**Background**

Many households want their floors kept clean between weekly cleanings without pushing a machine. We make household appliances and want a robot vacuum cleaner with a charging dock, at 300,000 a year. It sells in the middle of the market, so cost matters, but a flimsy product would come back to us.

We have moulding, press, paint and board assembly lines and our own toolroom. Suppliers cover castings, turned and sintered parts, rubber, foam, springs, sheet metal, motors, batteries and packaging.

**Goals**

- Clean hard floors and carpets unattended, along walls and into corners, started by a button or a phone.
- Run for 1 hour on a charge, at 14.4 V and a mean draw of 24 W.
- Return to the dock unaided and recharge within 3 hours.
- Cover the floor at 0.25 m/s or faster.
- Hold at least 0.35 litres of dirt, emptied without tools.
- Cross rug edges and door sills up to 15 mm high.
- Stop at stairs, and touch furniture gently.
- Let the owner replace what wears with no more than a screwdriver.

**Constraints**

- Pass under furniture 105 mm off the floor.
- Pass between chair legs 400 mm apart, and turn round there.
- The robot weighs at most 4.5 kg and is carried in one hand.
- The dock takes our existing supply: 20.5 V, 1.25 A, on a 5.5 x 2.1 mm barrel plug.
- Dry rooms, with dust, grit and hair; one full run a day.
- Household appliance safety to IEC 60335-2-2, and the radio rules of the markets.

# The design

**What the room asks of the body**

Turning between chair legs 400 mm apart settles the plan. A square body 351 mm wide sweeps 351 × 1.414 = 496 mm as it turns. A disc of that width sweeps 351 mm, so the robot is round.

For loads I take 3.8 kg, or 37 N. The handle carries all of it. A sill may press it against the underside for a moment.

The height is a stack. The underside is at 10 mm, the chassis deck at 59 to 61.4, the main board at 63.5, the top plate at 71 and the cover at 82. A small infrared turret ends at 92.

**Lifting dirt on 24 W**

Air alone could lift the dirt, but a 100 W fan would empty the 14.4 V, 1.8 Ah pack (25.9 Wh) in 16 minutes. So two vaned TPE rollers, 30 mm in diameter and turning against each other, do the lifting, and a small fan carries the dirt away.

One 385-size motor drives both rollers through 34/10 × 26/14 = 6.3:1. That gives 12 mN m × 6.3 × 0.86 = 0.065 N m, against an estimated need of 0.04.

The head hangs on four 28 mm links and rides on the roller vanes. It can rise 10 mm and sink 2.9 mm. A head fixed to the chassis could not follow both carpet and hard floor.

A round body cannot fill a corner. The side brush reaches 72 mm from an axis 142 mm out, 214 mm in all, while the corner is 175.5 × 1.414 = 248 mm away. The brush motor gives 2.2 mN m × 16 × 0.85 = 0.03 N m, or 0.4 N at the bristle tips.

**Wheels that stay on the floor**

With fixed axles, a body resting on a 15 mm sill would hold its wheels 5 mm in the air. Each wheel therefore sits on a sprung arm 58.5 mm long that swings 28 degrees and drops 28 mm. The motor lies on the arm's pivot, so it does not swing through the room beside the wheel.

Three spur stages of 4:1 give 64:1:

- Speed: 9,000 / 64 = 141 rpm, or 0.53 m/s on a 72 mm tyre. Cleaning at 80 rpm gives 0.30 m/s.
- Torque: 7 mN m × 64 × 0.78 = 0.35 N m, or 9.7 N at each tyre. The pair push with half the robot's weight.
- Slip: with half the weight on one wheel and a friction of 0.7, 18.6 × 0.7 × 0.036 = 0.47 N m. The motor peaks at 0.9, so the tyre slips before the motor stalls.
- Teeth: at slip the last stage carries 0.47 / 0.0192 = 24 N. On a 5 mm face of module 0.8, with a form factor of 0.25, that is about 24 MPa. A jammed wheel takes the motor's peak: 0.9 / 0.0192 = 47 N, or 47 MPa. Both stay under acetal's yield of about 65 MPa; fatigue from daily runs is still to be worked out.
- Bearing: the middle of the tyre lies 1.5 mm beyond the end of a sintered bush, and the arm's cover holds the far end of the shaft. From the weight the bush sees 18.6 × 22.5 / 16 = 26 N, or 26 / (8 × 10) = 0.33 MPa.

**Fan and dirt in one box**

A fan in the chassis would need a second air joint to the bin. I put it inside the bin, behind a partition and the filter, so only the mouth has to seal against the robot. The price is two sprung electrical contacts. About 0.42 litres remain for dirt.

The 48 mm impeller runs at 14,000 rpm and takes 0.0035 N m × 1,466 rad/s = 5.1 W, at the full rated torque of its motor. An EPDM bellows joins the floating head to the bin, and foam seals the bin door.

**Feeling furniture and stairs**

The bumper gives 4.7 mm to the rear and 1.6 mm to each side. V-shaped windows on four pegs bring it back to the middle. Two sprung levers break light beams after about 1.5 mm. Six proximity sensors behind the window slow the robot first. Six cliff sensors look down, the front pair 18 mm ahead of the trailing caster's contact with the floor.

One more sensor watches the caster wheel. On a plain wheel it would see no turning, so a black bar, about 10 mm long round the white tread, passes it once a turn. The bar is pressed in from the side, and narrows outward so that it stays in.

**Meeting the dock**

The dock reaches under the robot's nose with a tongue 7 mm high. A funnel in it leads the 16 mm caster wheel to within 4 mm of the middle. Even then, a 15 mm charging pad covers 7.5 mm of the 8 mm contact leaf. Beacons in the dock guide the approach.

The charger sits in the robot, so the dock passes on the existing supply as it is.

**Modules that find their own connectors**

The wheel modules and the head plug into the main board through edge cards that float 0.7 mm each way. Two coil springs reach the side brush motor. The sensors on chassis and bumper, the speaker, charging pads and fan use 2 mm pitch plugs. The leads of each wheel motor leave through the hollow pivot, where they twist and do not stretch.

A steel sheet under the board shields it, and is cut back 15 mm from the antenna.

**Tools for 300,000 a year**

At this volume nearly every shaped piece is injection moulded:

- ABS for chassis, plates, housings and wheel arms.
- PC-ABS for handle and bumper, which take the lifting and the knocks.
- PC for windows, lenses, keys, glossy covers, the roller guard, and the base and doors of the bin.
- Acetal for gears, levers, links and the caster; PA6 for gear cases and covers.

Walls are mostly 2 to 3 mm. The taller faces mostly lean 0.6 to 1.5 degrees, and slides are kept to undercuts such as the waist of the skirts. Contacts are stamped from phosphor bronze, foam and film are die cut, and springs are coiled. The bump lever and the handle clamp each serve both sides from one shape.

Motors, battery, optical sensors, speaker, connectors, screws, pins and bushes are bought.

**Building it and opening it again**

Sensors, shield and main board go into the chassis from above, then the top plate on 14 screws, the handle and the snapped covers. The bumper follows. Then the robot is turned over for the wheel modules, head and side brush drive. The bin is laid in, and the bottom plate, caster, battery, door and side brush follow.

The owner pulls the bin out to the rear, opens two latches to free the rollers, and pulls the caster out by hand. Two screws free the battery and one the side brush. Four more take off the bottom plate, and then the modules unscrew.

**Check against the brief**

- Height: met, 92 mm of 105.
- Chair legs: met by the body, 351 mm of 400. As it turns, the side brush sweeps out to 214 mm from the middle, and its bristles bend at the legs.
- Mass: met, 3.8 kg of 4.5; the dock adds 0.13.
- Carrying in one hand: to be tested. One handle bears the 37 N on two pins 3.8 mm in diameter.
- Carpets and hard floors: to be tested. Walls: met, the brush reaches 3.5 mm past the right side. Corners: missed by about 34 mm. Bristles longer by that much would run under the right tyre, 93 mm behind the brush's axis, so I ask the buyer whether the tip of the corner may stay unswept.
- Button: met, by the middle key. Phone: the main board carries the radio; to be tested.
- One hour at 14.4 V and 24 W: 25.9 / 24 = 1.08 hours. The margin is thin; to be tested with an aged pack. At 80% of its charge, a usual end of life, the pack gives only 0.86 hours, so it needs cells of at least 2.1 Ah, which aren't in the model yet.
- Recharge: 1.8 Ah at 1 A takes 1.8 hours, and 2.1 Ah 2.1 hours, plus the tail; to be tested.
- Return to dock: to be tested. The light dock needs an estimated friction of 0.45 under its rubber feet.
- Speed: met, 0.30 m/s against 0.25.
- Dirt: met, about 0.42 litres against 0.35, emptied without tools.
- 15 mm sills: missed if square, because the bumper's lower edge is at 13.2 mm and the caster's radius is 12. The bumper and the underside ahead of the caster must rise above 15 mm, and the caster needs a wheel with a radius clearly above 15 mm, in a wider and higher well. How that well fits between the front cliff sensors and under the sensor track, whose middle screw stands on the present roof, is still to be worked out. The model that follows still has the low nose and the small wheel, and no tools may be cut for it until both are changed. Ramped sills are to be tested, and square ones after these changes, since the roller head must climb them too.
- Stairs and gentle contact: to be tested.
- Replacement with a screwdriver: met. Rollers, filter and caster come out by hand; battery, side brush and wheel modules unscrew.
- Supply: met, with the matching socket; charging takes 16.8 V × 1 A = 16.8 W of its 25.6.
- Daily duty in dust, grit and hair, safety and radio rules: to be tested.
- Price: not costed. Part prices, mould cavities and assembly times for 300,000 a year are to be worked out before release.

Some weak spots stay open. The robot keeps no map, so it covers a room by repeated passes; the buyer has yet to say how large a room one charge must clean. Fan and side brush motors run at their full rated torque, so their makers must confirm the life at that load, or larger motors go in. All drives peaking together draw 7.8 A through an 8 A fuse, and the electronics add 0.3 A, so the controller must keep the peaks apart.

design.py (build123d, millimetres) builds the pieces and their assembly, and ends with product, the parts list, where each made piece names the folder of its shop programs. Its other words: bodies: what moves as one, the first standing still; joins: how the copies of a body hold; joints: a tree, each at 0 in the pose drawn; stops: copies that meet at the end of a range; loops: pins that close a linkage; couples: gears, screws, belts and cables; followers: pushed along until they touch; rolls: how it runs on the floor; springs: their two ends; cables: drawn only; order: each copy with the way it comes from, and how far; show: about six seconds of the product at work; along: threaded on before the wire is fixed; bends: pressed aside as the other moves; limbs: a latch, tab or flap that bends as part of its piece; yearly: how many are made in a year; spec: the ratings, loads, sizes and flows of such a product; drives: what moves each axis. Part 1 of 5:

FILE: design.py
"""Round robot vacuum cleaner on its charging dock. z is up, +y is forward, +x is the robot's right; bearings count from the front toward the right."""
import math

from build123d import *


# ---- Moulding and fastening
WALL, THIN = 2.4, 1.6
DRAFT, DEEP_DRAFT, POST_DRAFT = 1, 0.6, 1.5
PLAY, TIGHT, PIN_TIGHT, PINION_TIGHT = 0.25, 0.08, 0.02, 0.05  # on a diameter: running fit; press fit, that of pins, that of pinions
STRETCH = 0.978  # bore of a soft sleeve against its seat
PILOT, CLEAR, BOSS = 2.3, 3.3, 6.4  # for 2.9 thread-forming screws
SMALL_PILOT, SMALL_CLEAR, SMALL_BOSS = 1.7, 2.6, 5  # for 2.2 thread-forming screws
PC_PILOT, LEAD_IN = 1.9, 0.3  # the same in polycarbonate; chamfer
PIN_D, LINK_PIN_D, KNURL = 2, 3, 0.2  # steel pins; what a knurl adds to a diameter

# ---- Outside
SKIRT_R, SKIRT_Z, HIP_R, HIP_Z, WAIST_R, WAIST_Z = 175, 16, 173.4, 38, 171.8, 57
RIM_R, RIM_INNER_R, RIM_Z, RIM_TOP = 173.2, 154.6, 69.6, 81.4
RIM_END_Y, BUMPER_END_Y = -9, -3
BIN_SEAM, RELEASE_SEAM, SEAM = 43, 15, 0.6  # degrees to each side of the rear; gap
FACE_INNER_R, FACE_FLAT_R, FACE_R, FACE_TOP, FACE_EDGE_Z, FACE_WALL = 102.3, 133, 147, 80.5, 76.4, 2.8
BAND_R, BAND_HOOK_W, BAND_HOOKS = 151.6, 5, range(30, 360, 60)
COVER_R, COVER_TOP, COVER_WALL = 100, 82, 2.4
HANDLE_R, BAR_Y0, BAR_Y1, HANDLE_Z = 81.5, 61, 83, 76.2
HANDLE_PIVOT, HANDLE_PIN_D, HANDLE_SWING = (5.5, 75.6), 4, 75
SPUR_L, SPUR_X, SPUR_STOP_Y = 12, 94, HANDLE_PIVOT[0] + 0.6  # the spurs that stop the raised handle
CLEAN_KEY_D, KEY_RING_D, KEY_PITCH = 35, 57, 23
KEY_GAP, KEY_TRAVEL, KEY_FLANGE_GAP = 0.3, 0.25, 0.5  # over each switch; its stroke; under the cover
BUMPER_R, WINDOW_Z0, WINDOW_Z1, BUMPER_TRAVEL, BUMPER_SHIFT = 175.5, 44, 74, 4.7, 1.6  # travel to the rear, and to each side
TURRET_Y, TURRET_D, TURRET_Z, TURRET_H, TURRET_SCREW_X = 160, 21, 82.5, 9.5, 5.8
PRISM_R, PRISM_Z, LEAD_SLOT = 3.6, 3.6, (6.4, 4.4)  # the optic passes through the slot on its lead
VENT_X0, VENT_X1, VENT_Z, VENT_SLATS, VENT_PITCH = -108, -73, 22, 5, 4
DOCK_R, DOCK_DEPTH, DOCK_ANGLE, DOCK_TOP = 208, 42, 9.7, 84.5
DOCK_TURRET_Y, DOCK_LAMP = 212, (30, 209)

# ---- Top plate
PLATE_Z, PLATE_TOP, PLATE_R = 71, 73.4, 152.6
SKIRT_WALL = 3.2  # the skirts hang free, and take knocks
OPENING = [(62, -27), (62, 28), (37, 53), (-37, 53), (-62, 28), (-62, -27), (-38, -50), (38, -50)]
DECK_SCREWS = [(s * x, y) for x, y in ((68, -65), (76, -18), (95, 19), (79, 46)) for s in (1, -1)]
POST_SCREWS = [(s * x, y) for x, y in ((113, -76), (110, 84), (29, 125)) for s in (1, -1)]
INSERT_X, INSERT_R, INSERT_Y0, INSERT_Y1 = 105.2, 136, -43, 31
RING_TOP, RING_R, PLATFORM_X, PLATFORM_R, PLATFORM_TOP, FRAME_RIB = 74.1, 142, 50, 138, 74.8, 8
CLAMP_X, CLAMP_SCREW_Y, CLAMP_L, CLAMP_LEG_W, CLAMP_LEG_T = 72, 14, 9.2, 10, 2.5
COVER_LEGS, FACE_LEGS = ((86, -36), (66, 36)), ((112, -58), (70, 108))  # snap legs on each side
LEG_W, LEG_T, BARB = 8, 1.3, 0.6
LATCH_Y, LATCH_W = -118, 16  # behind the step in the lid of the bin
CARRIER_X, CARRIER_Y0, CARRIER_Y1, CARRIER_Z, CARRIER_TOP = 31, -38, 42, 66, 76.4
CARRIER_SCREWS, KEY_ROOT_X, KEY_POST_D, KEY_STUB_D = [(36, -12), (-36, -12)], -24, 4, 3.2

# ---- Chassis and underside
BOTTOM_Z, BOTTOM_TOP, FLOOR_Z, FLOOR_TOP, DECK_Z, DECK_TOP, HUMP_Z = 10, 12.9, 16, 19, 59, 61.4, 68
FLOOR_R, FLOOR_Y, RIM_WALL, WELL_WALL = 165, -4, 3.2, 2.8  # set back, so that the bumper has its travel
BAY_X, BAY_Y, DECK_END_Y, SPRUE_POST = 101.8, 41.5, -70, (0, -54)
BATTERY_X, BATTERY_Y, BATTERY_SIZE, BATTERY_Z, BATTERY_KEY_X = 69, 68, (135, 45, 43.5), 14.4, -28
WELL_X, WELL_Y0, WELL_Y1 = 144.8, -47, 78
BRUSH_BAY_Z = 27
BOTTOM_SCREWS = [(110.5, -94), (-110.5, -94), (61, 114), (-61, 114)]  # the rear pair lies beside the middle of the bin
DOOR_X, DOOR_Y0, DOOR_Y1, DOOR_SCREWS, SUNK_Z = 69, 43, 106.5, [(60, 100), (-60, 100)], 13.4
RETAINER_R, RETAINER_Z, RETAINER_SCREW_R = 165.5, 13.2, 169.9
RETAINER_SCREWS = [s * a for a in (7.5, 21, 46, 66, 85) for s in (1, -1)]
GUIDE_PEGS, GUIDE_PEG_D = [(68, 138), (-68, 138), (155, 3), (-155, 3)], 4
BUMPER_BOSS_Z0, BUMPER_BOSS_Z1 = 17.4, 26.5
PAD_X, PAD_Y, PAD_W, PAD_L, PAD_Z, PAD_T, PAD_SCREW_Y, PAD_BOSS_Z = 42, 126, 15, 19, 9.5, 0.46, 105, 26
CLIFFS = [(r, s * a) for r, a in ((153, 16), (157.3, 79.5), (155, 115)) for s in (1, -1)]
CLIFF_SIZE, CLIFF_Z, SENSOR_BARB = (22, 8, 13), 11, 0.5
CASTER_Y, CASTER_WELL_D, CASTER_WELL_Z, CASTER_TRAIL, CASTER_D, CASTER_W, STEM_D, CASTER_SENSOR_Y = 135, 44, 33, 6, 24, 16, 5, 122
CASTER_SENSOR_Z, CASTER_AXLE_L = CASTER_WELL_Z + 0.4, 20
STEM_Z, STEM_L, STEM_HEAD_D, STEM_HEAD_H, STEM_BARB, SOCKET_SLIT_Z, SOCKET_TOP = 25.1, 29, 7, 1, 0.35, 42, 51
SPEAKER_AT, SPEAKER_D, SPEAKER_H, SPEAKER_LUG_X, SPEAKER_LUG_Z = (-90, 102), 28, 5, 20.6, 7.6
TRACK_R0, TRACK_R1, TRACK_Z, TRACK_ANGLE = 154, 164, 47, 56
TRACK_SCREWS = [(102, 122), (-102, 122), (0, 149)]
PROXIMITY, PROXIMITY_R, PROXIMITY_SIZE = (-50, -30, -10, 10, 30, 50), 160, (16, 6, 12)
DOCKING_BEARING = 0  # of the receiver that looks ahead for the dock
BUMP_Z, BUMP_SCREWS, BUMP_PIVOT, BUMP_TIP, BUMP_TIP_D = 32, ((58, 125.5), (72, 126.5)), (39, 143), (169.95, 27), 6
BUMP_SPRING_X, BUMP_SPRING_Y, BUMP_SWITCH, FLAG_GAP = 56, (133, 144), (71, 134.5), 1.4  # the gap is from flag to beam
SWITCH_SIZE = (11, 5, 10)  # slotted optical switch

# ---- Boards and wiring
BOARD_Z, BOARD_T, BOARD_X, BOARD_Y0, BOARD_Y1, TAIL_X, TAIL_Y = 63.5, 1.6, 90, 22, 100, 20, -32
BOARD_SCREWS, BOARD_RESTS = [(85, 28), (-85, 28), (85, 76), (-85, 76), (12, -11.5), (39, 68), (-39, 68)], [(34, 88), (-34, 88)]
SHEET_T, FILM_T, SHEET_SCREWS, SHEET_FINGER = 0.76, 0.25, [(45, 0), (-45, 0)], (-55, 88)
CARD_W, CARD_H, CARD_Z, CARD_SEAT_Z, CARD_SHOULDER_Z = 14, 22, 39, 43.5, 48.5
CARD_FLOAT, CARD_PIN_Z, CARD_PIN_L, HOLDER_W, HOLDER_T = 0.7, 46, 10, 18.4, 7.4  # each card floats so far each way on its pin
WHEEL_CARD, HEAD_CARD, CARD_SOCKET = (76.5, 61.5), (0, 33), (19, 6, 8)
CARD_LEAD_PITCH = 2.4  # of the holes for the leads (motor, signal, ground, 5 V, motor)
BATTERY_TERMINALS = [(-10, 73), (10, 73), (-10, 63), (10, 63)]
BATTERY_LEAF_X, BATTERY_LEAF_ROOT, BATTERY_LEAF_W, LEAF_SLOT = 31, 5, 6, (7, 1)
CONTACT_SPRING_D, CONTACT_Z, BRUSH_PAD_Y = 6, 57.9, 6
FRONT_PLUGS = {6: (-42, -23, 23, 42), 4: (-6,), 3: (-57,), 2: (-69, 8)}  # JST PH, 2.0 pitch: x of each size
REAR_PLUGS = {6: (-56, 56), 2: (-39,)}
PLUG_PITCH, SOCKET_L, SOCKET_H = 2, 6, 5.5
BIN_CONTACT_X, BIN_CONTACT_Y, BIN_CONTACT_Z, LEAF_T, LEAF_W = 12, -62, 67, 0.3, 7

# ---- Wheel modules
TRACK, WHEEL_D, TYRE_W, TYRE_BORE, TREAD_BLOCKS = 235, 72, 18, 60, 16
TYRE_KEYS, TYRE_KEY_W, TYRE_KEY_H = 4, 12, 1.5  # in each of two rows
WHEEL_STAGES = ((0.6, 10, 40), (0.6, 13, 52), (0.8, 12, 48))  # module, pinion, wheel: 64 to 1
GEAR_SHIFT, BACKLASH = 0.35, 0.1  # profile shift of the pinions; backlash in modules, on each gear
WHEEL_AXES = [-sum(m * (a + b) / 2 for m, a, b in WHEEL_STAGES[:k]) for k in range(4)]
ARM_L, ARM_X, ARM_TILT, ARM_SWING = -WHEEL_AXES[3], 127.2, 3, 28
ARM_PIVOT = (ARM_L * math.cos(math.radians(ARM_TILT)), WHEEL_D / 2 - ARM_L * math.sin(math.radians(ARM_TILT)))
ARM_R0, ARM_R1, ARM_PLATE, ARM_DEPTH, ARM_COVER = 12.5, 23, 1.8, 11.8, 2
ARM_SCREWS, ARM_SCREW_Z = [(8.4, 0), (-ARM_L - 24.4, 0)], 10.3
SLEEVE_R, SLEEVE_L, STUB_D, HOLLOW_STUB_D = 16, 38.5, 8, 11
HORN, HORN_W, WHEEL_SPRING_X, WHEEL_SPRING_D, ANCHOR_Y, HOOK_D = (-4.6, 30.4), 8, 133, 7, -31, 4.6
HOUSING_X0, HOUSING_X1, HOUSING_Z, HOUSING_ROOF = 80.6, 144, 16.6, 55
DROP_STOP_W, DROP_STOP_RISE = 5.6, 0.8  # the bar in the roof that the horn lands on
MODULE_SCREWS = ((111.5, -40, 58), (137.5, -40, 58), (76.5, 46.5, 50))
CAP_SCREWS = ((76.5, 73.5), (134, 73.5))
DROP_SWITCH, FLAG_R, FLAG_ANGLE = (ARM_X + ARM_PLATE / 2, 65, 60), 22.2, 51  # the flag leaves the beam after 23 degrees of drop
SHAFT_D, SHAFT_HEX = 8, 6.5
MOTOR_D, MOTOR_SHAFT, MOTOR_BOSS, MOTOR_SCREW = 27.7, 2.3, 10, 8  # 365 and 385 cans
SMALL_MOTOR_D, SMALL_MOTOR_FLATS, SMALL_MOTOR_L, SMALL_MOTOR_SHAFT, SMALL_MOTOR_BOSS = 24.2, 18.3, 30.8, 2, 8  # 280 can

# ---- Cleaning head
ROLLER_Y, ROLLER_D, ROLLER_L, ROLLER_X = (-3, -34), 30, 156, 1
ROLLER_Z, HEAD_DROP = ROLLER_D / 2, 6  # the head rides on its vanes, and can sink by so many degrees of its links
TUBE_D, SPOKES, VANES, VANE_TWIST, AXLE_HEX, AXLE_L, DRIVE_PEG = 25, 4, 6, 40, 6, 151, 5.5
HEAD_X0, HEAD_X1, HEAD_SIDE, HEAD_Z, ARCH_R, HEAD_WALL = -80, 84.5, 94.3, 9.2, 16.3, 2
HEAD_ROOF = ROLLER_Z + ARCH_R + HEAD_WALL
HEAD_MOTOR, HEAD_MODULE, HEAD_TEETH = (23, 35), 0.8, dict(pinion=10, big=34, small=14, roller=26, idler=16)
GEARBOX = [(-47, 2), (16, 2), (28, 14), (37, 26), (37, 42), (30, 48), (12, 48), (4, 42), (-40, 42), (-47, 30)]
GEARBOX_SCREWS, END_SCREWS = [(-42, 33), (-18.5, 39.2), (31.5, 23.5)], [(-6, 37), (-33, 37)]
LINK_L, LINK_W, LINK_T, LINK_RISE, LINK_STUB_D, LINK_PIVOTS = 28, 8, 3, 5, 4, ((28, 43), (12, 17))
LINK_RUN, LINK_ANGLE = math.sqrt(LINK_L**2 - LINK_RISE**2), math.degrees(math.asin(LINK_RISE / LINK_L))
LINK_STUBS = [(y - LINK_RUN, z - LINK_RISE) for y, z in LINK_PIVOTS]
FRAME_X, FRAME_Y0, FRAME_Y1, FRAME_Z, FRAME_TOP = 101, -59.4, 41, 13, 58.6
FRAME_SCREWS = [(25, 32, 49), (-25, 32, 49), (109, -55, FLOOR_Z), (-109, -55, FLOOR_Z)]
INLET_X, INLET_Y0, INLET_Y1, INLET_TOP, INLET_SCREWS, INLET_BOSS_Z = 55, -35, -7, 49, [(62, -20), (-62, -20)], 41
GUARD_Z, GUARD_HOOK_X, BEARING_CAP = 2.5, 33, 11.6
GUARD_LATCH_X, LATCH_SCREW, LATCH_EYE_Z, LATCH_ARM_TOP = 66, (44, -56.4), 6, 7.6

# ---- Side brush
BRUSH_AT, BRUSH_REACH, BRUSH_ARMS, BRUSH_HUB_D = (107, 93), 72, 3, 24
BRUSH_MOTOR, BRUSH_STAGE = (84, 107), (0.6, 10, 40)  # twice: 16 to 1
BRUSH_CASE_R, BRUSH_CASE_Z, BRUSH_MOTOR_Z = 14.5, 15, 25.2
BRUSH_LUGS, BRUSH_COVER_SCREWS = [(105, 113), (76, 85)], [(83.5, 80.8), (120, 102.5)]

# ---- Bin, inside
BIN_X, BIN_Y, BIN_R, BIN_Z, BIN_WALL, BIN_STEP_Y, BIN_LOW, BIN_HIGH = 100.8, -60.5, 169.3, 12.6, 2.5, -96, 58, 67.5
PARTITION_X, PARTITION_Y, PARTITION_KNEE_X, PARTITION_T = 15.7, -86.5, -47, 2.8  # it walls the fan off, and leaves 0.42 l for the dirt
FILTER_X, FILTER_Y0, FILTER_Y1, FILTER_T, FILTER_RIM, FOAM_T = 19.2, -146.5, -99.5, 18, 3, 3
FILTER_TAB_W, FILTER_TAB_L, HOLLOW_X, HOLLOW_W, HOLLOW_Z = 16, 10, 60, 24, 57
BIN_SCREWS = [(91, -88, BIN_LOW), (-91, -88, BIN_LOW), (24, -158.5, BIN_HIGH), (-87, -115, BIN_HIGH)]
BIN_DOOR_PIVOT, BIN_DOOR_PIN, GASKET_SEAT, CATCH_L, CATCH_SWING = (-64.5, 53), 3, 2.1, 18, 4.3
FILTER_DOOR_PIVOT, KNUCKLE_R, KNUCKLE_L, HINGE_L, HINGE_Y = (68, 67), 2.2, 9, 20, -108.5  # pivot in (x, z)
FAN_AT, IMPELLER_D, IMPELLER_BLADES, EYE_D, FAN_Z, FAN_MOTOR_Z, FAN_TOP, FAN_WALL = (-38, -131.5), 48, 12, 30, 19, 32.4, 37.6, 1.8
VOLUTE_R, VOLUTE_ANGLES = (25.5, 33.3), (205, 495)  # from its tongue to its outlet, anticlockwise from +x
FAN_SCREWS, FAN_REST, BIN_PAD_Y, FAN_LEAD_HOLE = [(-2, -146), (-30, -93.5)], (-76, -136), -83, (11, -91)
RELEASE_PIVOT, RELEASE_SWING, RELEASE_SPRING_Y, KEEPER_Y, HOOK_TOP = (-169.3, 72.2), 3.4, -142, -128, 73.6
RELEASE_LUG_X, RELEASE_LUG_R, RELEASE_STUB_D, RELEASE_STUB_L = 11, 1.9, 2.4, 2.6
TROUGH_X, TROUGH_Z, TONGUE_Z, TONGUE_TOP = 12, 60, 65, 68

# ---- Dock, under the robot
TONGUE_X, TONGUE_Y, DOCK_BASE_H, DOCK_ROOF, DOCK_WALL = 52, 100, 7, 82.5, 3
FUNNEL = [(31, TONGUE_Y - 1), (12, 122), (12, 146)]  # its right side: it leads the caster to within 4 of the middle
DOCK_POSTS, DOCK_BOARD_SCREWS, DOCK_BOARD_Z = [(31, 197), (-31, 197)], [(26, 214.5), (-18, 214.5)], 11
DOCK_CONTACT_Y, DOCK_CONTACT_Z, DOCK_LEAF_T, DOCK_LEAF_W = 180, 4.3, 0.76, 8
DOCK_FEET, DOCK_FOOT_D, DOCK_CLEAR = [(s * x, y) for x, y in ((40, 109.5), (35, 214)) for s in (1, -1)], 10, 0.5  # rubber feet hold it against the robot, and its rim stands clear of the floor
DOCK_JACK, DOCK_EMITTER_Z, DOCK_PLUGS, DOCK_PLUG_Y = (40, 208.5), 57, {4: (-12,), 3: (12,)}, 199


# ======== Sketches and features


def polar(r, bearing):
    return r * math.sin(math.radians(bearing)), r * math.cos(math.radians(bearing))


def pair(x, y):
    return [(x, y), (-x, y)]


def facing(r, bearing, z=0):
    """A place at that radius and bearing whose +y points outward."""
    return Location((*polar(r, bearing), z), -bearing)


def crossing(a, ra, b, rb):
    """The point ra from a and rb from b that lies to the right of the way from a to b."""
    d = math.dist(a, b)
    along = (ra**2 - rb**2 + d**2) / (2 * d)
    aside, ux, uy = math.sqrt(ra**2 - along**2), (b[0] - a[0]) / d, (b[1] - a[1]) / d
    return a[0] + along * ux + aside * uy, a[1] + along * uy - aside * ux


def heading(a, b):
    return math.degrees(math.atan2(b[1] - a[1], b[0] - a[0]))


def outline(*corners, r=0):
    with BuildSketch(mode=Mode.PRIVATE) as s:
        Polygon(*corners, align=None)
        if r:
            fillet(s.vertices(), r)
    return s.sketch


def rect(x0, x1, y0, y1, r=0):
    return outline((x0, y0), (x1, y0), (x1, y1), (x0, y1), r=r)


def rects(w, h, places, r=0):
    with BuildSketch(mode=Mode.PRIVATE) as s:
        with Locations(*places):
            RectangleRounded(w, h, r) if r else Rectangle(w, h)
    return s.sketch


def discs(d, places=((0, 0),)):
    with BuildSketch(mode=Mode.PRIVATE) as s:
        with Locations(*[tuple(p[:2]) for p in places]):
            Circle(d / 2)
    return s.sketch


def hexagon(flats):
    with BuildSketch(mode=Mode.PRIVATE) as s:
        RegularPolygon(flats / 2, 6, major_radius=False)
    return s.sketch


def bar(a, b, ra, rb=None):
    """Two circles and the tangents between them."""
    rb = rb or ra
    way, lean = math.radians(heading(a, b)), math.acos((ra - rb) / math.dist(a, b))
    at = lambda c, r, turn: (c[0] + r * math.cos(way + turn), c[1] + r * math.sin(way + turn))
    with BuildSketch(mode=Mode.PRIVATE) as s:
        with BuildLine():
            ThreePointArc(at(a, ra, lean), at(a, ra, math.pi), at(a, ra, -lean))
            Line(at(a, ra, -lean), at(b, rb, -lean))
            ThreePointArc(at(b, rb, -lean), at(b, rb, 0), at(b, rb, lean))
            Line(at(b, rb, lean), at(a, ra, lean))
        make_face()
    return s.sketch


def grown(sketch, by):
    with BuildSketch(mode=Mode.PRIVATE) as s:
        add(sketch)
        offset(amount=by, kind=Kind.INTERSECTION)
    return s.sketch


def both(sketch):
    """The sketch on the right, and its mirror image on the left."""
    return sketch + sketch.mirror(Plane.YZ)


def wedge(half_angle, r=260):
    """The sector that reaches half_angle to each side of the rear."""
    return outline((0, 0), polar(r, 180 - half_angle), (0, -r), polar(r, 180 + half_angle))


def pad(sketch, z0, z1, draft=DRAFT, on=Plane.XY, mode=Mode.ADD):
    """Extrudes the sketch from z0 to z1; it narrows on the way by the draft."""
    solids = []
    for face in sketch.faces():
        solid = Solid.extrude(face.moved(Pos(0, 0, z0)), (0, 0, z1 - z0))
        if draft:
            walls = [f for f in solid.faces() if abs(f.normal_at().Z) < 0.5]
            solid = solid.draft(walls, Plane((0, 0, z0), z_dir=(0, 0, z1 - z0)), draft)
        solids.append(solid.moved(on.location))
    add(solids, mode=mode)


def pocket(sketch, z0, z1, draft=DRAFT, on=Plane.XY):
    pad(sketch, z0, z1, draft, on, Mode.SUBTRACT)


def holes(d, places, z0, z1, on=Plane.XY):
    pocket(discs(d, places), z0, z1, 0, on)


def pilots(d, places, mouth, floor):
    """Holes for thread-forming screws."""
    pocket(discs(d, places), mouth, floor, DEEP_DRAFT)


def revolved(section, at=(0, 0), mode=Mode.ADD):
    """Revolves a sketch in (radius, z) about the upright through at."""
    add(Solid.revolve((Plane.XZ * section).face(), 360, Axis.Z).moved(Pos(*at)), mode=mode)


def turned(*profile, at=(0, 0), mode=Mode.ADD):
    revolved(outline(*profile), at, mode)


def lead_in(d, places, mouth, way):
    """Chamfers holes at their mouth; way is 1 if they run upward from it, and -1 if downward."""
    for at in places:
        turned((0, mouth), (d / 2 + LEAD_IN, mouth), (d / 2 - 0.1, mouth + way * (LEAD_IN + 0.1)), (0, mouth + way * (LEAD_IN + 0.1)), at=at[:2], mode=Mode.SUBTRACT)


def bosses(places, z0, z1, small=False, depth=8.5, pilot=None):
    """Screw bosses that stand on z0, with their pilot holes from the free end."""
    pad(discs(SMALL_BOSS if small else BOSS, places), z1, z0, -DRAFT)
    pilots(pilot or (SMALL_PILOT if small else PILOT), places, z1, z1 + math.copysign(depth, z0 - z1))


def posts(places, z0, z1, d=BOSS, pilot=PILOT):
    """Tall screw posts, cored out through the wall at z0."""
    way = math.copysign(1, z1 - z0)
    pad(discs(d, places), z1, z0, -POST_DRAFT)
    pocket(discs(d - 2.6, places), z1 - 10.5 * way, z0 - way, -POST_DRAFT)
    pilots(pilot, places, z1, z1 - 8.7 * way)


def snap_legs(places, top):
    """Legs on both sides that reach through the top plate, with a barb that faces outward."""
    tip = PLATE_Z - 2.6
    for x, y in places:
        pad(both(rect(x - LEG_T, x + BARB, y - LEG_W / 2, y + LEG_W / 2)), tip, top, -DEEP_DRAFT)
        notch = outline((x, PLATE_TOP), (x, PLATE_Z), (x + 2, PLATE_Z), (x + 2, PLATE_TOP))
        lead = outline((x - 0.3, tip), (x + 2, tip), (x + 2, PLATE_Z - 0.5), (x + BARB + 0.1, PLATE_Z - 0.5))
        pocket(both(notch + lead), -y - LEG_W, -y + LEG_W, 0, Plane.XZ)


def mirrored(piece, about=Plane.YZ):
    with BuildPart() as other:
        add(piece)
        mirror(about=about, mode=Mode.REPLACE)
    return other.part


# ======== Covers

RIM_OUTSIDE = [(RIM_R, RIM_Z), (RIM_R - 0.2, 73.5), (167, 79.6), (156, RIM_TOP), (RIM_INNER_R, 80.8)]
RIM_INSIDE = [(156.6, 78.9), (165.9, 77.4), (169.5, 73.8), (169.55, RIM_Z)]


def skirt_section(*above, cove=False, wall=WALL):
    """The wall curves in to a waist, and with a cove out again; above are the corners from there round to its inside."""
    with BuildSketch(mode=Mode.PRIVATE) as section:
        with BuildLine():
            hip = ThreePointArc((SKIRT_R, SKIRT_Z), (SKIRT_R - 0.45, (SKIRT_Z + HIP_Z) / 2), (HIP_R, HIP_Z))
            waist = TangentArc(hip @ 1, (WAIST_R, WAIST_Z), tangent=hip % 1)
            TangentArc(waist @ 1, above[0], tangent=waist % 1) if cove else Line(waist @ 1, above[0])
            Polyline(*above, (WAIST_R - 2.1, WAIST_Z), (HIP_R - wall, HIP_Z), (SKIRT_R - wall, SKIRT_Z), (SKIRT_R, SKIRT_Z))
        make_face()
    return section.sketch


def floor_outline(less=0):
    return discs(2 * (FLOOR_R - less), [(0, FLOOR_Y)])


def insert_outline():
    return rect(INSERT_X, 150, INSERT_Y0, INSERT_Y1) & discs(2 * INSERT_R)


def make_top_plate():
    with BuildPart() as plate:
        # rear rim and side skirts
        revolved(skirt_section(*RIM_OUTSIDE, (153, PLATE_TOP), (150, PLATE_TOP), (150, PLATE_Z), (155, PLATE_Z), *RIM_INSIDE, cove=True, wall=SKIRT_WALL))
        pocket(rect(-200, 200, RIM_END_Y - 0.7, 200), 83, SKIRT_Z - 1, DEEP_DRAFT)
        pocket(wedge(BIN_SEAM + 0.2), SKIRT_Z - 1, RIM_Z, DEEP_DRAFT)
        pocket(wedge(RELEASE_SEAM + 0.2) - discs(2 * PLATE_R), 83, RIM_Z - 1)
        pad(discs(2 * PLATE_R - 0.6) + (floor_outline(1) & rect(-154.5, 154.5, RIM_END_Y - 3, 159.5)), PLATE_Z, PLATE_TOP, 0)
        # ledge under the bumper's lip
        pad(both((floor_outline(1.3) - floor_outline(3.3)) & rect(20, 152, 0, 200)), PLATE_TOP, 77.4)
        pocket(rect(-4, 4, 150, 170), PLATE_Z, PLATE_TOP, 0)
        pad(both(rect(10, 30, 155, 163)), PLATE_Z, PLATE_TOP, 0)  # these stop the top of the bumper
        # ring round the centre cover, and the finger scoop ahead of the handle
        turned((COVER_R + 0.4, PLATE_TOP), (COVER_R + 0.55, 80.2), (FACE_INNER_R - 0.35, 80.2), (FACE_INNER_R - 0.2, PLATE_TOP))
        with BuildPart():
            turned((89, PLATE_TOP), (COVER_R + 1, 79.6), (COVER_R + 1, PLATE_TOP))
            pad(rect(-70, 70, BAR_Y1 + 0.5, 110), PLATE_TOP, 80, mode=Mode.INTERSECT)
        with BuildPart(mode=Mode.SUBTRACT):
            turned((89.5, PLATE_Z), (COVER_R - 0.5, 76.2), (COVER_R - 0.3, PLATE_Z))
            pad(rect(-70, 70, BAR_Y1 + 3, 110), PLATE_Z, 80, mode=Mode.INTERSECT)
        # under the covers: a thicker ring with the front platform, the frame round the opening, ribs, and the recesses behind the handle's heels
        opening, ring = outline(*OPENING, r=4), discs(2 * RING_R + 1) - discs(2 * FACE_INNER_R + 4.6) - discs(44, [(0, TURRET_Y - 3)])
        leg_room = rects(6, LEG_W + 2, [at for x, y in FACE_LEGS for at in pair(x - 0.5, y)])
        pad(ring - both(grown(insert_outline(), 1.5)) - rect(-38, 38, -150, -136) - discs(BOSS, POST_SCREWS[:4]) - leg_room, PLATE_TOP, RING_TOP, 0)
        pad(ring & rect(-PLATFORM_X, PLATFORM_X, 0, 150) & discs(2 * PLATFORM_R), RING_TOP, PLATFORM_TOP, 0)
        pad(both(rect(PLATFORM_X - THIN, PLATFORM_X, 94, 123)), PLATFORM_TOP, 77.4)
        pad((grown(opening, FRAME_RIB + THIN) - grown(opening, FRAME_RIB)) & rect(-80, 80, -80, -1), PLATE_TOP, 77.6)
        pad(both(rects(THIN, 17, [facing(113.5, 35)]) + rects(THIN, 23, [facing(116.5, 51)])), PLATE_TOP, 77.6)
        ring_rib = (discs(2 * (RING_R + THIN)) - discs(2 * RING_R)) & both(outline((0.1, 0), polar(500, 22), polar(500, 160)))
        pad(ring_rib + rects(116, THIN, [(0, -73)]), PLATE_TOP, PLATFORM_TOP, 0)
        pocket(both(rect(85, 97, -22, -7)), PLATE_TOP, PLATE_TOP - 0.6, 0)
        # the handle's rests, and the stops of its spurs
        pad(discs(4, pair(50, BAR_Y0 + 1.8)), PLATE_TOP, HANDLE_Z)
        stop = both(rect(86, SPUR_X, SPUR_STOP_Y, 14.5) - rect(88.2, SPUR_X - 2.2, SPUR_STOP_Y + WALL, 15))
        pad(stop, HANDLE_PIVOT[1] - SPUR_L, PLATE_Z, -DEEP_DRAFT)
        pad(stop, PLATE_TOP, HANDLE_Z, 0)
        pad(discs(BOSS, pair(CLAMP_X, CLAMP_SCREW_Y)), PLATE_Z, 65.5)
        pilots(PILOT, pair(CLAMP_X, CLAMP_SCREW_Y), PLATE_TOP, 65)
        windows = opening + rects(20, 3, [facing(135.5, a) for a in (155, 205)]) + both(grown(insert_outline(), -1.4)) + rect(-LATCH_W / 2 - 1, LATCH_W / 2 + 1, LATCH_Y - 0.2, LATCH_Y + 6)
        windows += both(rect(HANDLE_R - 0.8, 85.6, 0, 10.5) + rect(HANDLE_R - 0.8, COVER_R + 0.1, -7.6, SPUR_STOP_Y - 0.2))
        heel = HANDLE_PIVOT[0] - CLAMP_L / 2  # the legs of the handle clamps slide into these slots
        windows += both(rect(OPENING[0][0] - 2, CLAMP_X + CLAMP_LEG_W / 2 + 0.2, heel - 0.2, heel + CLAMP_LEG_T + 0.2))
        windows += rects(BAND_HOOK_W + 0.6, 2, [facing(BAND_R - 0.95, a) for a in BAND_HOOKS])
        for x, y in COVER_LEGS + FACE_LEGS:
            windows += both(rect(x - LEG_T - 1, x + 0.05, y - LEG_W / 2 - 0.25, y + LEG_W / 2 + 0.25))
        pocket(windows, PLATE_Z, RING_TOP, 0)
        holes(CLEAR, DECK_SCREWS + POST_SCREWS, PLATE_Z, PLATFORM_TOP)
    return plate.part


def make_right_side_insert():
    with BuildPart() as insert:
        pad(insert_outline(), PLATE_TOP, 76.2)
        pad(grown(insert_outline(), -1.4 + TIGHT / 2), PLATE_TOP, PLATE_Z, 0)
        pocket(grown(insert_outline(), -2.7), PLATE_Z, 74.5)
    return insert.part


def make_left_side_insert():
    return mirrored(make_right_side_insert())


def make_faceplate():
    under = FACE_TOP - FACE_WALL
    with BuildPart() as face:
        turned((FACE_INNER_R + 0.15, PLATE_TOP), (FACE_INNER_R, FACE_TOP), (FACE_FLAT_R, FACE_TOP), (FACE_R, FACE_EDGE_Z), (FACE_R + 0.05, 74.8), (149, 74.8), (149.05, PLATE_TOP))
        with BuildPart(mode=Mode.SUBTRACT):
            turned((104.1, PLATE_TOP), (104.3, under), (FACE_FLAT_R + 1, under), (144.6, 74.7), (144.7, PLATE_TOP))
            pocket(rect(-37, 37, -165, -135, 8), 79.5, PLATE_TOP - 0.5, 40)
            pocket(discs(36, [(0, TURRET_Y - 3)]), 79.5, PLATE_TOP - 0.5, 20)
        pocket(rect(-35, 35, -165, -137, 8), FACE_TOP, 75.2, 45)  # thumb recess at the bin release
        pocket(discs(34, [(0, TURRET_Y - 3)]), FACE_TOP, 75.6, 40)
        snap_legs(FACE_LEGS, under + 0.2)
    return face.part


def make_retaining_band():
    with BuildPart() as band:
        turned((FACE_R + 0.55, 74.8), (FACE_R + 0.65, 76.4), (BAND_R - 0.8, 76.4), (BAND_R - 0.05, 75.6), (BAND_R, PLATE_TOP), (149.6, PLATE_TOP), (149.55, 74.8))
        r, tip = BAND_R - 0.05, PLATE_Z - 1.4  # the band twists as its hooks go in
        hook = outline((r - 1.2, PLATE_TOP), (r - 1.1, tip), (r - 0.1, tip), (r + 0.5, PLATE_Z - 0.3), (r + 0.5, PLATE_Z), (r, PLATE_Z), (r, PLATE_TOP))
        for a in BAND_HOOKS:
            pad(hook, -BAND_HOOK_W / 2, BAND_HOOK_W / 2, 0, Plane.YZ.rotated((0, 0, -a)))
    return band.part


def make_centre_cover():
    plan = (discs(2 * COVER_R) & rect(-110, 110, -110, 0)) + (discs(2 * HANDLE_R - 2 * SEAM) & rect(-110, 110, -10, BAR_Y0 - SEAM))
    with BuildPart() as cover:
        pad(plan, PLATE_TOP, COVER_TOP, DEEP_DRAFT)
        turned((COVER_R - 2, COVER_TOP), (COVER_R + 1, COVER_TOP), (COVER_R + 1, COVER_TOP - 1.8), mode=Mode.SUBTRACT)
        pocket(grown(plan, -1.8) + both(rect(70, COVER_R + 2, -3, CLAMP_SCREW_Y + 5.5)), PLATE_TOP, COVER_TOP - COVER_WALL)
        pocket(both(rect(HANDLE_R - 1.3, COVER_R + 2, -0.55, 12)), COVER_TOP, COVER_TOP - COVER_WALL)  # clears the raised handle
        holes(KEY_RING_D + SEAM, [(0, 0)], PLATE_TOP, COVER_TOP)
        snap_legs(COVER_LEGS, COVER_TOP - COVER_WALL + 0.2)
    return cover.part


def make_handle():
    y, z = HANDLE_PIVOT
    plan = (discs(2 * COVER_R) & rect(-110, 110, SEAM, BAR_Y1)) - (discs(2 * HANDLE_R) & rect(-110, 110, -10, BAR_Y0))
    with BuildPart() as handle:
        pad(plan, HANDLE_Z, COVER_TOP)
        turned((COVER_R - 2, COVER_TOP), (COVER_R + 1, COVER_TOP), (COVER_R + 1, COVER_TOP - 1.8), mode=Mode.SUBTRACT)
        pocket(outline((BAR_Y1 - 4, COVER_TOP), (BAR_Y1 + 1, COVER_TOP), (BAR_Y1 + 1, COVER_TOP - 1.5)), -110, 110, 0, Plane.YZ)
        pocket((discs(2 * (COVER_R - WALL)) & rect(-110, 110, SEAM + WALL, BAR_Y1 - WALL)) - (discs(2 * (HANDLE_R + WALL)) & rect(-110, 110, -10, BAR_Y0 + WALL)), HANDLE_Z, COVER_TOP - WALL)
        pad(rects(THIN, 19, [(x, (BAR_Y0 + BAR_Y1) / 2) for x in (-40, -20, 0, 20, 40)]), COVER_TOP - WALL, HANDLE_Z + 0.4)
        pocket(rect(-110, 110, BAR_Y0 - SEAM, BAR_Y0), COVER_TOP, COVER_TOP - 0.4, 0)  # the seam between bar and arms
        pocket(rect(-1, y, z, 84) - discs(2 * (COVER_TOP - z), [(y, z)]), -110, 110, 0, Plane.YZ)  # the heels clear the cover
        pad(both(rects(THIN, 14, [(x, y + 4) for x in (89, SPUR_X - THIN / 2)])), COVER_TOP - WALL, HANDLE_Z)
        at = lambda ahead, under: tuple(Vector(y, z) + Vector(ahead, -under).rotate(Axis.Z, -HANDLE_SWING))[:2]  # from the pivot, with the handle raised
        spur = outline(at(0, 0), (y, COVER_TOP - WALL), (y - 5, COVER_TOP - WALL - 0.6), (y - SPUR_L - 0.6, HANDLE_Z), at(SPUR_STOP_Y - y, SPUR_L))
        for side in (1, -1):  # spurs, cheeks and pivot pins
            pad(spur, side * (HANDLE_R + 0.2), side * SPUR_X, 0, Plane.YZ)
            pad(discs(5, [(y, z)]), side * (HANDLE_R + 1), side * (HANDLE_R - 0.65), 0, Plane.YZ)
            pad(outline((y - 3.2, z + 4.5), (y - 3, z - 2.6), (y + 3, z - 2.6), (y + 3.2, z + 4.5)), side * (HANDLE_R + 0.2), side * (HANDLE_R + 3.8), 0, Plane.YZ)
            pad(discs(HANDLE_PIN_D - 0.2, [(y, z)]), side * (HANDLE_R + 1), side * (CLAMP_X - 3.5), 0, Plane.YZ)
    return handle.part


def make_handle_clamp():
    """A bridge over the handle's pin: a screw holds one end, and a toe under the top plate the other."""
    y, z, under = HANDLE_PIVOT[0] - CLAMP_SCREW_Y, HANDLE_PIVOT[1] - PLATE_TOP, PLATE_Z - PLATE_TOP
    heel, half = y - CLAMP_L / 2, CLAMP_LEG_W / 2
    with BuildPart() as clamp:
        pad(rect(-6.5, 6.5, y, 4.5, 1), 0, WALL, 0)
        pad(rect(-8.6, 8.6, heel, heel + CLAMP_L, 1), 0, 6, DEEP_DRAFT)
        pad(rect(-half, half, heel, heel + CLAMP_LEG_T), 0, under, 0)
        pad(rect(-half, half, heel - 3, heel + CLAMP_LEG_T), under, under - WALL, 0)
        pocket(bar((y, -2), (y, z), HANDLE_PIN_D / 2), -9, 9, 0, Plane.YZ)
        holes(CLEAR, [(0, 0)], 0, 3)
    return clamp.part


def make_key_carrier():
    keys = [(0, k * KEY_PITCH) for k in (-1, 0, 1)]
    under, switch_top = CARRIER_TOP - THIN, BOARD_Z + BOARD_T + 5
    with BuildPart() as carrier:
        pad(rect(-CARRIER_X, CARRIER_X, CARRIER_Y0, CARRIER_Y1, 2), CARRIER_Z, CARRIER_TOP)
        pad(bar(*CARRIER_SCREWS, 4), CARRIER_Z, CARRIER_Z + 2)
        pocket(rect(-CARRIER_X + 2, CARRIER_X - 2, CARRIER_Y0 + 2, CARRIER_Y1 - 2, 1), CARRIER_Z, under)
        pocket(rect(-24, 24, CARRIER_Y1 - 3, CARRIER_Y1 + 1), CARRIER_Z, under - 2)
        for _, y in keys:  # each key sits on a tongue that bends
            pocket(rect(KEY_ROOT_X, 8, y - 7, y + 7) - rect(KEY_ROOT_X - 1, 6, y - 5, y + 5, 0.5), under, CARRIER_TOP, 0)
        pad(discs(KEY_POST_D - 0.08, keys), CARRIER_TOP, COVER_TOP - 2, 0)
        pad(discs(KEY_STUB_D, keys), under, switch_top + KEY_GAP)
        holes(SMALL_CLEAR, CARRIER_SCREWS, CARRIER_Z, CARRIER_Z + 2)
    return carrier.part


def make_clean_key():
    r = CLEAN_KEY_D / 2
    with BuildPart() as key:
        turned((0, 2.8), (r - 6, 2.6), (r - 0.8, 2.2), (r - 0.05, 1.6), (r, -2), (r - 1.5, -2), (r - 1.6, 0), (0, 0))
        pad(discs(KEY_POST_D + 3), 0, -3)
        holes(KEY_POST_D, [(0, 0)], -3, 0)
        lead_in(KEY_POST_D, [(0, 0)], -3, 1)
    return key.part


def make_ring_key():
    plan = (discs(KEY_RING_D) - discs(CLEAN_KEY_D + SEAM)) & rect(-40, 40, SEAM / 2, 40)
    with BuildPart() as key:
        pad(plan, -2, 2)
        pad((discs(KEY_RING_D + 3) - discs(KEY_RING_D - 2)) & rect(-40, 40, SEAM / 2, 40), -2, 2 - COVER_WALL - KEY_FLANGE_GAP, 0)  # a flange under the cover keeps it in
        pocket(grown(plan, -1.4), -2, 0)
        pad(discs(KEY_POST_D + 2.6, [(0, KEY_PITCH)]), 0, -3)
        holes(KEY_POST_D, [(0, KEY_PITCH)], -3, 0)
        lead_in(KEY_POST_D, [(0, KEY_PITCH)], -3, 1)
    return key.part


# ======== Bumper


def sensor_window(bearing):
    """Seen from the front: the opening in the bumper's wall for the sensor at that bearing."""
    return rect(polar(172, bearing - 3.6)[0], polar(172, bearing + 3.6)[0], TRACK_Z + 1, TRACK_Z + 16, 2)


def make_bumper():
    screws = [polar(RETAINER_SCREW_R, a) for a in RETAINER_SCREWS]
    with BuildPart() as bumper:
        turned((BUMPER_R, SKIRT_Z), (175.15, WINDOW_Z0), (173.5, WINDOW_Z0), (173.15, WINDOW_Z1), (167.5, 79.6), (156, RIM_TOP), (RIM_INNER_R, 80.8), (RIM_INNER_R, 79.2),
               (166.5, 77.4), (170.8, 73), (171.1, WINDOW_Z0 - 1), (172.9, WINDOW_Z0 - 3), (BUMPER_R - 2.3, SKIRT_Z))
        pocket(rect(-200, 200, -200, BUMPER_END_Y + 0.7), 83, SKIRT_Z - 1, DEEP_DRAFT)
        with BuildPart():
            pad(discs(TURRET_D + 1.1, [(0, TURRET_Y)]), 75.6, TURRET_Z)
            turned((0, 75), (169, 75), (166.8, 77.6), (RIM_INNER_R + 1, 79.3), (0, 79.3), mode=Mode.SUBTRACT)
        for a, at in zip(RETAINER_SCREWS, screws):  # bosses for the retainer
            pad(bar(at, polar(172, a), SMALL_BOSS / 2, 2.2), BUMPER_BOSS_Z1, BUMPER_BOSS_Z0)
        pilots(PC_PILOT, screws, BUMPER_BOSS_Z0, BUMPER_BOSS_Z1 - 1.5)
        for bearing in (*PROXIMITY, DOCKING_BEARING):
            pocket(sensor_window(bearing), -60, -180, 0, Plane.XZ)
        holes(SMALL_CLEAR, pair(TURRET_SCREW_X, TURRET_Y), 76, TURRET_Z)
        pocket(rects(*LEAD_SLOT, [(0, TURRET_Y - 5)], 0.5), 75, TURRET_Z, 0)
        pocket(discs(5.2, pair(TURRET_SCREW_X, TURRET_Y)), 76, 79.3, 0)
    return bumper.part


def make_bumper_window():
    with BuildPart() as window:
        turned((175.15, WINDOW_Z0 + 0.3), (174.8, WINDOW_Z1 - 1.4), (173.6, WINDOW_Z1 - 0.2), (173.17, WINDOW_Z1 - 0.2), (173.52, WINDOW_Z0), (174.85, WINDOW_Z0))
        pocket(rect(-200, 200, -200, BUMPER_END_Y + 0.7), 83, SKIRT_Z - 1, DEEP_DRAFT)
    return window.part


def make_bumper_retainer():
    screws = [polar(RETAINER_SCREW_R, a) for a in RETAINER_SCREWS]
    with BuildPart() as retainer:
        turned((RETAINER_R, RETAINER_Z), (173, RETAINER_Z), (BUMPER_R - 0.2, 15), (BUMPER_R - 0.2, SKIRT_Z), (173, SKIRT_Z), (172.6, 15.7), (RETAINER_R, 15.7))
        pocket(rect(-200, 200, -200, BUMPER_END_Y), RETAINER_Z, 20, 0)
        (fx, fy), _, (sx, sy), _ = GUIDE_PEGS
        pad(both(rect(fx - 8, fx + 8, fy - 5.5, 158) & discs(2 * RETAINER_R + 2)) + both(rect(sx - 7, RETAINER_R + 2, sy - 5.5, sy + 11)), RETAINER_Z, 15.7, 0)
        pad(discs(6.4, screws), 15.7, BUMPER_BOSS_Z0, 0)
        holes(5, screws, RETAINER_Z, 15.2)
        holes(SMALL_CLEAR + 0.4, screws, RETAINER_Z, BUMPER_BOSS_Z0)
        r = GUIDE_PEG_D / 2  # V-shaped windows centre the bumper, and let it give to the rear and to each side
        half, apex = r + BUMPER_SHIFT, -r * math.sqrt(2)
        window = outline((0, apex), (half, apex + half), (half, BUMPER_TRAVEL + r), (-half, BUMPER_TRAVEL + r), (-half, apex + half), r=r)
        for at in GUIDE_PEGS:
            pocket(window.moved(Pos(*at)), RETAINER_Z, 16, 0)
    return retainer.part


def make_turret_lens():
    """The hollow cone in its prism mirrors level light from all round down on the optic."""
    r, roof, top, apex = TURRET_D / 2 - 0.3, TURRET_H - 3, TURRET_H - 1.4, PRISM_Z + 0.9
    with BuildPart() as lens:
        turned((r - 1.2, 0), (r - 0.1, 2), (r, TURRET_H - 2.5), (r - 1.2, TURRET_H - 2.5), (r - 1.2, top), (top - apex, top), (0, apex),
               (0, PRISM_Z), (PRISM_R - 0.1, PRISM_Z), (PRISM_R, roof), (r - 2.6, roof), (r - 2.45, 0))
        bosses(pair(TURRET_SCREW_X, 0), TURRET_H - 2.5, 0, small=True, depth=5.4, pilot=PC_PILOT)
    return lens.part


def make_turret_cap():
    r = TURRET_D / 2
    with BuildPart() as cap:
        turned((0, 2.5), (r - 0.7, 2.5), (r - 0.05, 1.9), (r, 0), (r - 1.47, 0), (r - 1.47, 1.1), (0, 1.1))
    return cap.part


# ======== Chassis and underside

CASTER_AT = (0, CASTER_Y)
SPEAKER_SCREWS = [(SPEAKER_AT[0] + x, SPEAKER_AT[1]) for x in (SPEAKER_LUG_X, -SPEAKER_LUG_X)]
OVER_BATTERY = [(x, y) for x, y in BOARD_SCREWS if abs(x) < BATTERY_X and y > BAY_Y]
CLIFF_PLACES = [facing(r, a) for r, a in CLIFFS]
BRUSH_IDLER = crossing(BRUSH_MOTOR, 15, BRUSH_AT, 15)
GROOVE_R = STEM_D / 2 - STEM_BARB  # a bead in the slit socket snaps into the groove of the caster's stem; a pull of some 25 N frees it
SOCKET_BORE = [(0, CASTER_WELL_Z), (STEM_D / 2 + 0.4, CASTER_WELL_Z), (STEM_D / 2 + 0.12, CASTER_WELL_Z + 0.5), (STEM_D / 2, SOCKET_TOP - 2), (GROOVE_R, SOCKET_TOP - 1.2), (GROOVE_R, SOCKET_TOP - 0.5), (0, SOCKET_TOP - 0.5)]


def card_sockets(more=0):
    w, t, _ = CARD_SOCKET
    return rects(t + more, w + more, pair(*WHEEL_CARD), 0.5) + rects(w + more, t + more, [HEAD_CARD], 0.5)


def chassis_wells():
    """For each well: its plan, its height, and whether it opens through the rim."""
    inner = BAY_X + WALL
    wheel_well = outline((inner, WELL_Y0), (WELL_X, WELL_Y0), (WELL_X, WELL_Y1 - 3.8), (WELL_X - 3.8, WELL_Y1), (inner, WELL_Y1))
    brush_bay = outline((71.4, 76), (139, 76), (139, 150), (95, 150), (79, 123), (68, 120), (68, 100), (71.4, 96))
    return [
        (rect(-BAY_X, BAY_X, -200, BAY_Y), DECK_Z, True),
        (rect(-BATTERY_X, BATTERY_X, BAY_Y + WALL, 2 * BATTERY_Y - BAY_Y - WALL, 3), DECK_Z, False),
        *[(well, DECK_Z, False) for well in both(rect(BATTERY_X + WALL, 110, BAY_Y - 1.5, WELL_Y1)).faces()],
        *[(well, HUMP_Z, False) for well in both(wheel_well).faces()],
        (brush_bay, BRUSH_BAY_Z, True),
        (discs(CASTER_WELL_D, [CASTER_AT]), CASTER_WELL_Z, False),
    ]

def make_chassis():
    wells, roof = chassis_wells(), CASTER_WELL_Z + WALL
    on_brush_bay = lambda p: p[0] > 90 and p[1] > WELL_Y1
    with BuildPart() as chassis:
        pad(floor_outline(), FLOOR_Z, FLOOR_TOP, DEEP_DRAFT)
        # rim wall, low at the front for the bump levers, with ribs to the wells
        rim = floor_outline(0.05) - floor_outline(RIM_WALL) - rects(27, 24, CLIFF_PLACES[:4])
        pad(rim & rect(-200, 200, WELL_Y1 + 1, 200), FLOOR_TOP, BUMP_Z, DEEP_DRAFT)
        pad(rim & both(rect(BAY_X + 1, 200, -200, 20)), FLOOR_TOP, HUMP_Z, DEEP_DRAFT)
        pad(rim & rect(-200, -82, WELL_Y1 + 1, 200), FLOOR_TOP, TRACK_Z - 2.4, DEEP_DRAFT)
        with BuildSketch(mode=Mode.PRIVATE) as cells:  # of the rear corners, rounded where they run into the rim
            add(rect(BAY_X + WALL + 0.05, 200, -200, -87) & floor_outline(RIM_WALL + 0.1))
            add(rects(80, WALL, [(BAY_X + 41, y) for y in (-87, -101, -109, -117)]) + rects(WALL, 14, [(117.5, -94), (125, -94)]) + rects(WALL, 16, [(111, -109)]), mode=Mode.SUBTRACT)
            fillet([v for v in cells.vertices() if math.hypot(v.X, v.Y - FLOOR_Y) > FLOOR_R - RIM_WALL - 0.2], 2.2)
        pad(both((rect(BAY_X + 0.6, 200, -200, -87 + WALL / 2) & floor_outline(1.2)) - cells.sketch), FLOOR_TOP, HUMP_Z - 1, DEEP_DRAFT)
        front = rects(WALL, 40, [(x, WELL_Y1 + 21.5) for x in (-121, -129)])
        pad(front & floor_outline(1.2), FLOOR_TOP, TRACK_Z - 3, DEEP_DRAFT)
        pad(rects(WALL, 20, [(x, 103) for x in (-9, 0, 9)]), FLOOR_TOP, BUMP_Z, DEEP_DRAFT)
        pad(rects(WALL, 10, [(x, 97.5) for x in (-50, -32, -23, -14, -4.5, 4.5, 14, 23, 32, 50)]), FLOOR_TOP, DECK_Z - 1, DEEP_DRAFT)  # buttresses of the battery well
        pad(both(rects(30, WALL, [(WELL_X + 16, y) for y in (-40, -31, -22, -13, -4, 8)])) & floor_outline(1.2), FLOOR_TOP, DECK_Z - 1, DEEP_DRAFT)
        pad(both(rect(BAY_X - 0.1, BAY_X + 1.7, -128, DECK_END_Y + 4)), DECK_TOP, PLATE_Z - 0.4, DEEP_DRAFT)
        for plan, height, opens in wells:
            pad(grown(plan, WELL_WALL) & floor_outline() if opens else grown(plan, WELL_WALL), FLOOR_Z, height + WALL, DEEP_DRAFT)
        for plan, height, _ in wells:
            pocket(plan, FLOOR_Z, height, DEEP_DRAFT)
        pocket(rect(-BAY_X + 0.4, BAY_X - 0.4, -200, DECK_END_Y), DECK_Z, DECK_TOP, 0)
        w, t, _ = BATTERY_SIZE  # ribs locate the battery
        pad(both(rect(w / 2 + 0.1, BATTERY_X + 1, BATTERY_Y - 1, BATTERY_Y + 1) + rects(2, 2.6, [(45, BATTERY_Y + s * (t / 2 + 1.4)) for s in (1, -1)])), DECK_Z, 40, DEEP_DRAFT)
        pad(rects(3, 5, [(BATTERY_KEY_X, BATTERY_Y + t / 2)]), DECK_Z, FLOOR_TOP, DEEP_DRAFT)  # key: the pack goes in one way round
        # ribs on the deck, and the post that takes the sprue
        pad(both(rect(22, 64, -68.8, -67.2) + rect(22, 100, -45.8, -44.2) + rects(THIN, 24, [(x, -56.5) for x in (22.8, 43, 92)])), DECK_TOP, 66)
        pad(both(rects(THIN, 34, [(x, -28) for x in (54, 66, 84, 96)]) + rects(43.4, THIN, [(75, y) for y in (-34, -24)])), DECK_TOP, 65.4)
        pad(discs(4.2, [SPRUE_POST]), PLATE_Z, DECK_TOP, -DRAFT)
        # sockets of the cliff sensors, the caster's sensor and stem, and the speaker
        w, t, h = CLIFF_SIZE
        pad(rects(w + 2 * THIN, t + 2 * THIN, CLIFF_PLACES, 2), FLOOR_TOP, CLIFF_Z + h)
        pad(rects(w + 2 * THIN + 1, t + 2 * THIN, [(0, CASTER_SENSOR_Y)], 2), roof, CASTER_SENSOR_Z + h)
        for places, z in ((CLIFF_PLACES, CLIFF_Z), ([(0, CASTER_SENSOR_Y)], CASTER_SENSOR_Z)):
            pocket(rects(w + 0.2, t + 0.2, places, 1), z + FLOOR_Z - CLIFF_Z, z + h, -DEEP_DRAFT)
        pocket(rects(w + 1.4, t + 0.2, [(0, CASTER_SENSOR_Y)], 1), CASTER_SENSOR_Z + FLOOR_Z - CLIFF_Z, CASTER_WELL_Z, -DEEP_DRAFT)
        pad(discs(STEM_D + 4.6, [CASTER_AT]), roof, SOCKET_SLIT_Z)
        pad(discs(STEM_D + 2.8, [CASTER_AT]), SOCKET_SLIT_Z, SOCKET_TOP, DEEP_DRAFT)
        turned(*SOCKET_BORE[:-1], (STEM_D / 2, SOCKET_TOP), (0, SOCKET_TOP), at=CASTER_AT, mode=Mode.SUBTRACT)
        pocket(rects(1.4, 9, [CASTER_AT]) + rects(9, 1.4, [CASTER_AT]), SOCKET_TOP, SOCKET_SLIT_Z, DEEP_DRAFT)
        pad(discs(SPEAKER_D + 3.8, [SPEAKER_AT]), FLOOR_TOP, FLOOR_TOP + 3, 0)
        holes(SPEAKER_D + 0.4, [SPEAKER_AT], FLOOR_TOP, FLOOR_TOP + 3)
        holes(SPEAKER_D - 4, [SPEAKER_AT], FLOOR_Z, FLOOR_TOP)
        # screws from above
        bosses(SPEAKER_SCREWS, FLOOR_TOP, FLOOR_TOP + SPEAKER_LUG_Z, small=True, depth=7)
        bosses(DECK_SCREWS, DECK_TOP, PLATE_Z)
        (rx, ry), _, (fx, fy), *_ = POST_SCREWS  # webs tie the corner posts to the wells
        pad(both(rect(BAY_X + 1.6, rx - 3, ry - 1, ry + 1)), DECK_Z, FLOOR_TOP, -DEEP_DRAFT)
        for side, foot in ((1, BRUSH_BAY_Z + WALL), (-1, FLOOR_TOP)):
            pad(rects(BOSS - 1, 2, [(side * fx, WELL_Y1 + 2.6)]), HUMP_Z, foot, -DRAFT)
        for places, top in ((POST_SCREWS, PLATE_Z), (TRACK_SCREWS[:2], TRACK_Z)):
            posts([p for p in places if not on_brush_bay(p)], FLOOR_Z, top)
            posts([p for p in places if on_brush_bay(p)], BRUSH_BAY_Z, top)
        bosses(TRACK_SCREWS[2:], roof, TRACK_Z)
        posts([p for at in BUMP_SCREWS for p in pair(*at)], FLOOR_Z, BUMP_Z)
        bosses(pair(PAD_X, PAD_SCREW_Y), FLOOR_TOP, PAD_BOSS_Z)
        pad(discs(SMALL_BOSS + 0.6, BOARD_SCREWS) + discs(3, BOARD_RESTS), DECK_TOP, BOARD_Z, 0)
        holes(SMALL_PILOT, BOARD_SCREWS, DECK_Z, BOARD_Z)
        pad(discs(SMALL_BOSS, OVER_BATTERY), DECK_Z, DECK_Z - 0.9, 0)  # caps shut these screws off from the pack
        bosses(CARRIER_SCREWS, DECK_TOP, CARRIER_Z, small=True, depth=7)
        bosses(pair(BIN_CONTACT_X, BIN_CONTACT_Y), DECK_TOP, BIN_CONTACT_Z, small=True, depth=7)
        pad(discs(SMALL_BOSS, SHEET_SCREWS), DECK_Z, 54)
        pilots(SMALL_PILOT, SHEET_SCREWS, 54, DECK_TOP)
        # screws from below
        pad(discs(BOSS, BOTTOM_SCREWS + DOOR_SCREWS + FRAME_SCREWS[2:]), 27, FLOOR_TOP, -DRAFT)
        pilots(PILOT, BOTTOM_SCREWS + DOOR_SCREWS + FRAME_SCREWS[2:], FLOOR_Z, 25.5)
        pad(discs(BOSS, BRUSH_LUGS), 37, BRUSH_BAY_Z + WALL, -DRAFT)
        pilots(PILOT, BRUSH_LUGS, BRUSH_BAY_Z, 35.5)
        bosses(FRAME_SCREWS[:2], DECK_Z, FRAME_SCREWS[0][2])
        for x, y, z in MODULE_SCREWS:
            bosses(pair(x, y), HUMP_Z if x > BAY_X else DECK_Z, z)
        pad(discs(GUIDE_PEG_D, GUIDE_PEGS), FLOOR_Z, BOTTOM_TOP + 0.2, 0)
        # windows
        pocket(rects(PAD_W + 0.4, PAD_L + 0.4, pair(PAD_X, PAD_Y)), FLOOR_Z, FLOOR_TOP, 0)
        pocket(card_sockets(1) + rects(50, 22, [(0, BATTERY_Y)], 2), DECK_Z, DECK_TOP, 0)
        pocket(rects(TYRE_W + 3, 44, pair(TRACK / 2, 0), 2), HUMP_Z, HUMP_Z + WALL, 0)
        holes(2 * BRUSH_CASE_R - 0.4, [BRUSH_MOTOR], BRUSH_BAY_Z, BRUSH_BAY_Z + WALL)
    return chassis.part


def sunk_screws(places):
    """Cups that rise to the chassis, so that the heads lie under the surface."""
    pad(discs(9.6, places), BOTTOM_TOP, FLOOR_Z)
    pocket(discs(6.4, places), BOTTOM_Z, SUNK_Z)
    holes(CLEAR, places, SUNK_Z, FLOOR_Z)
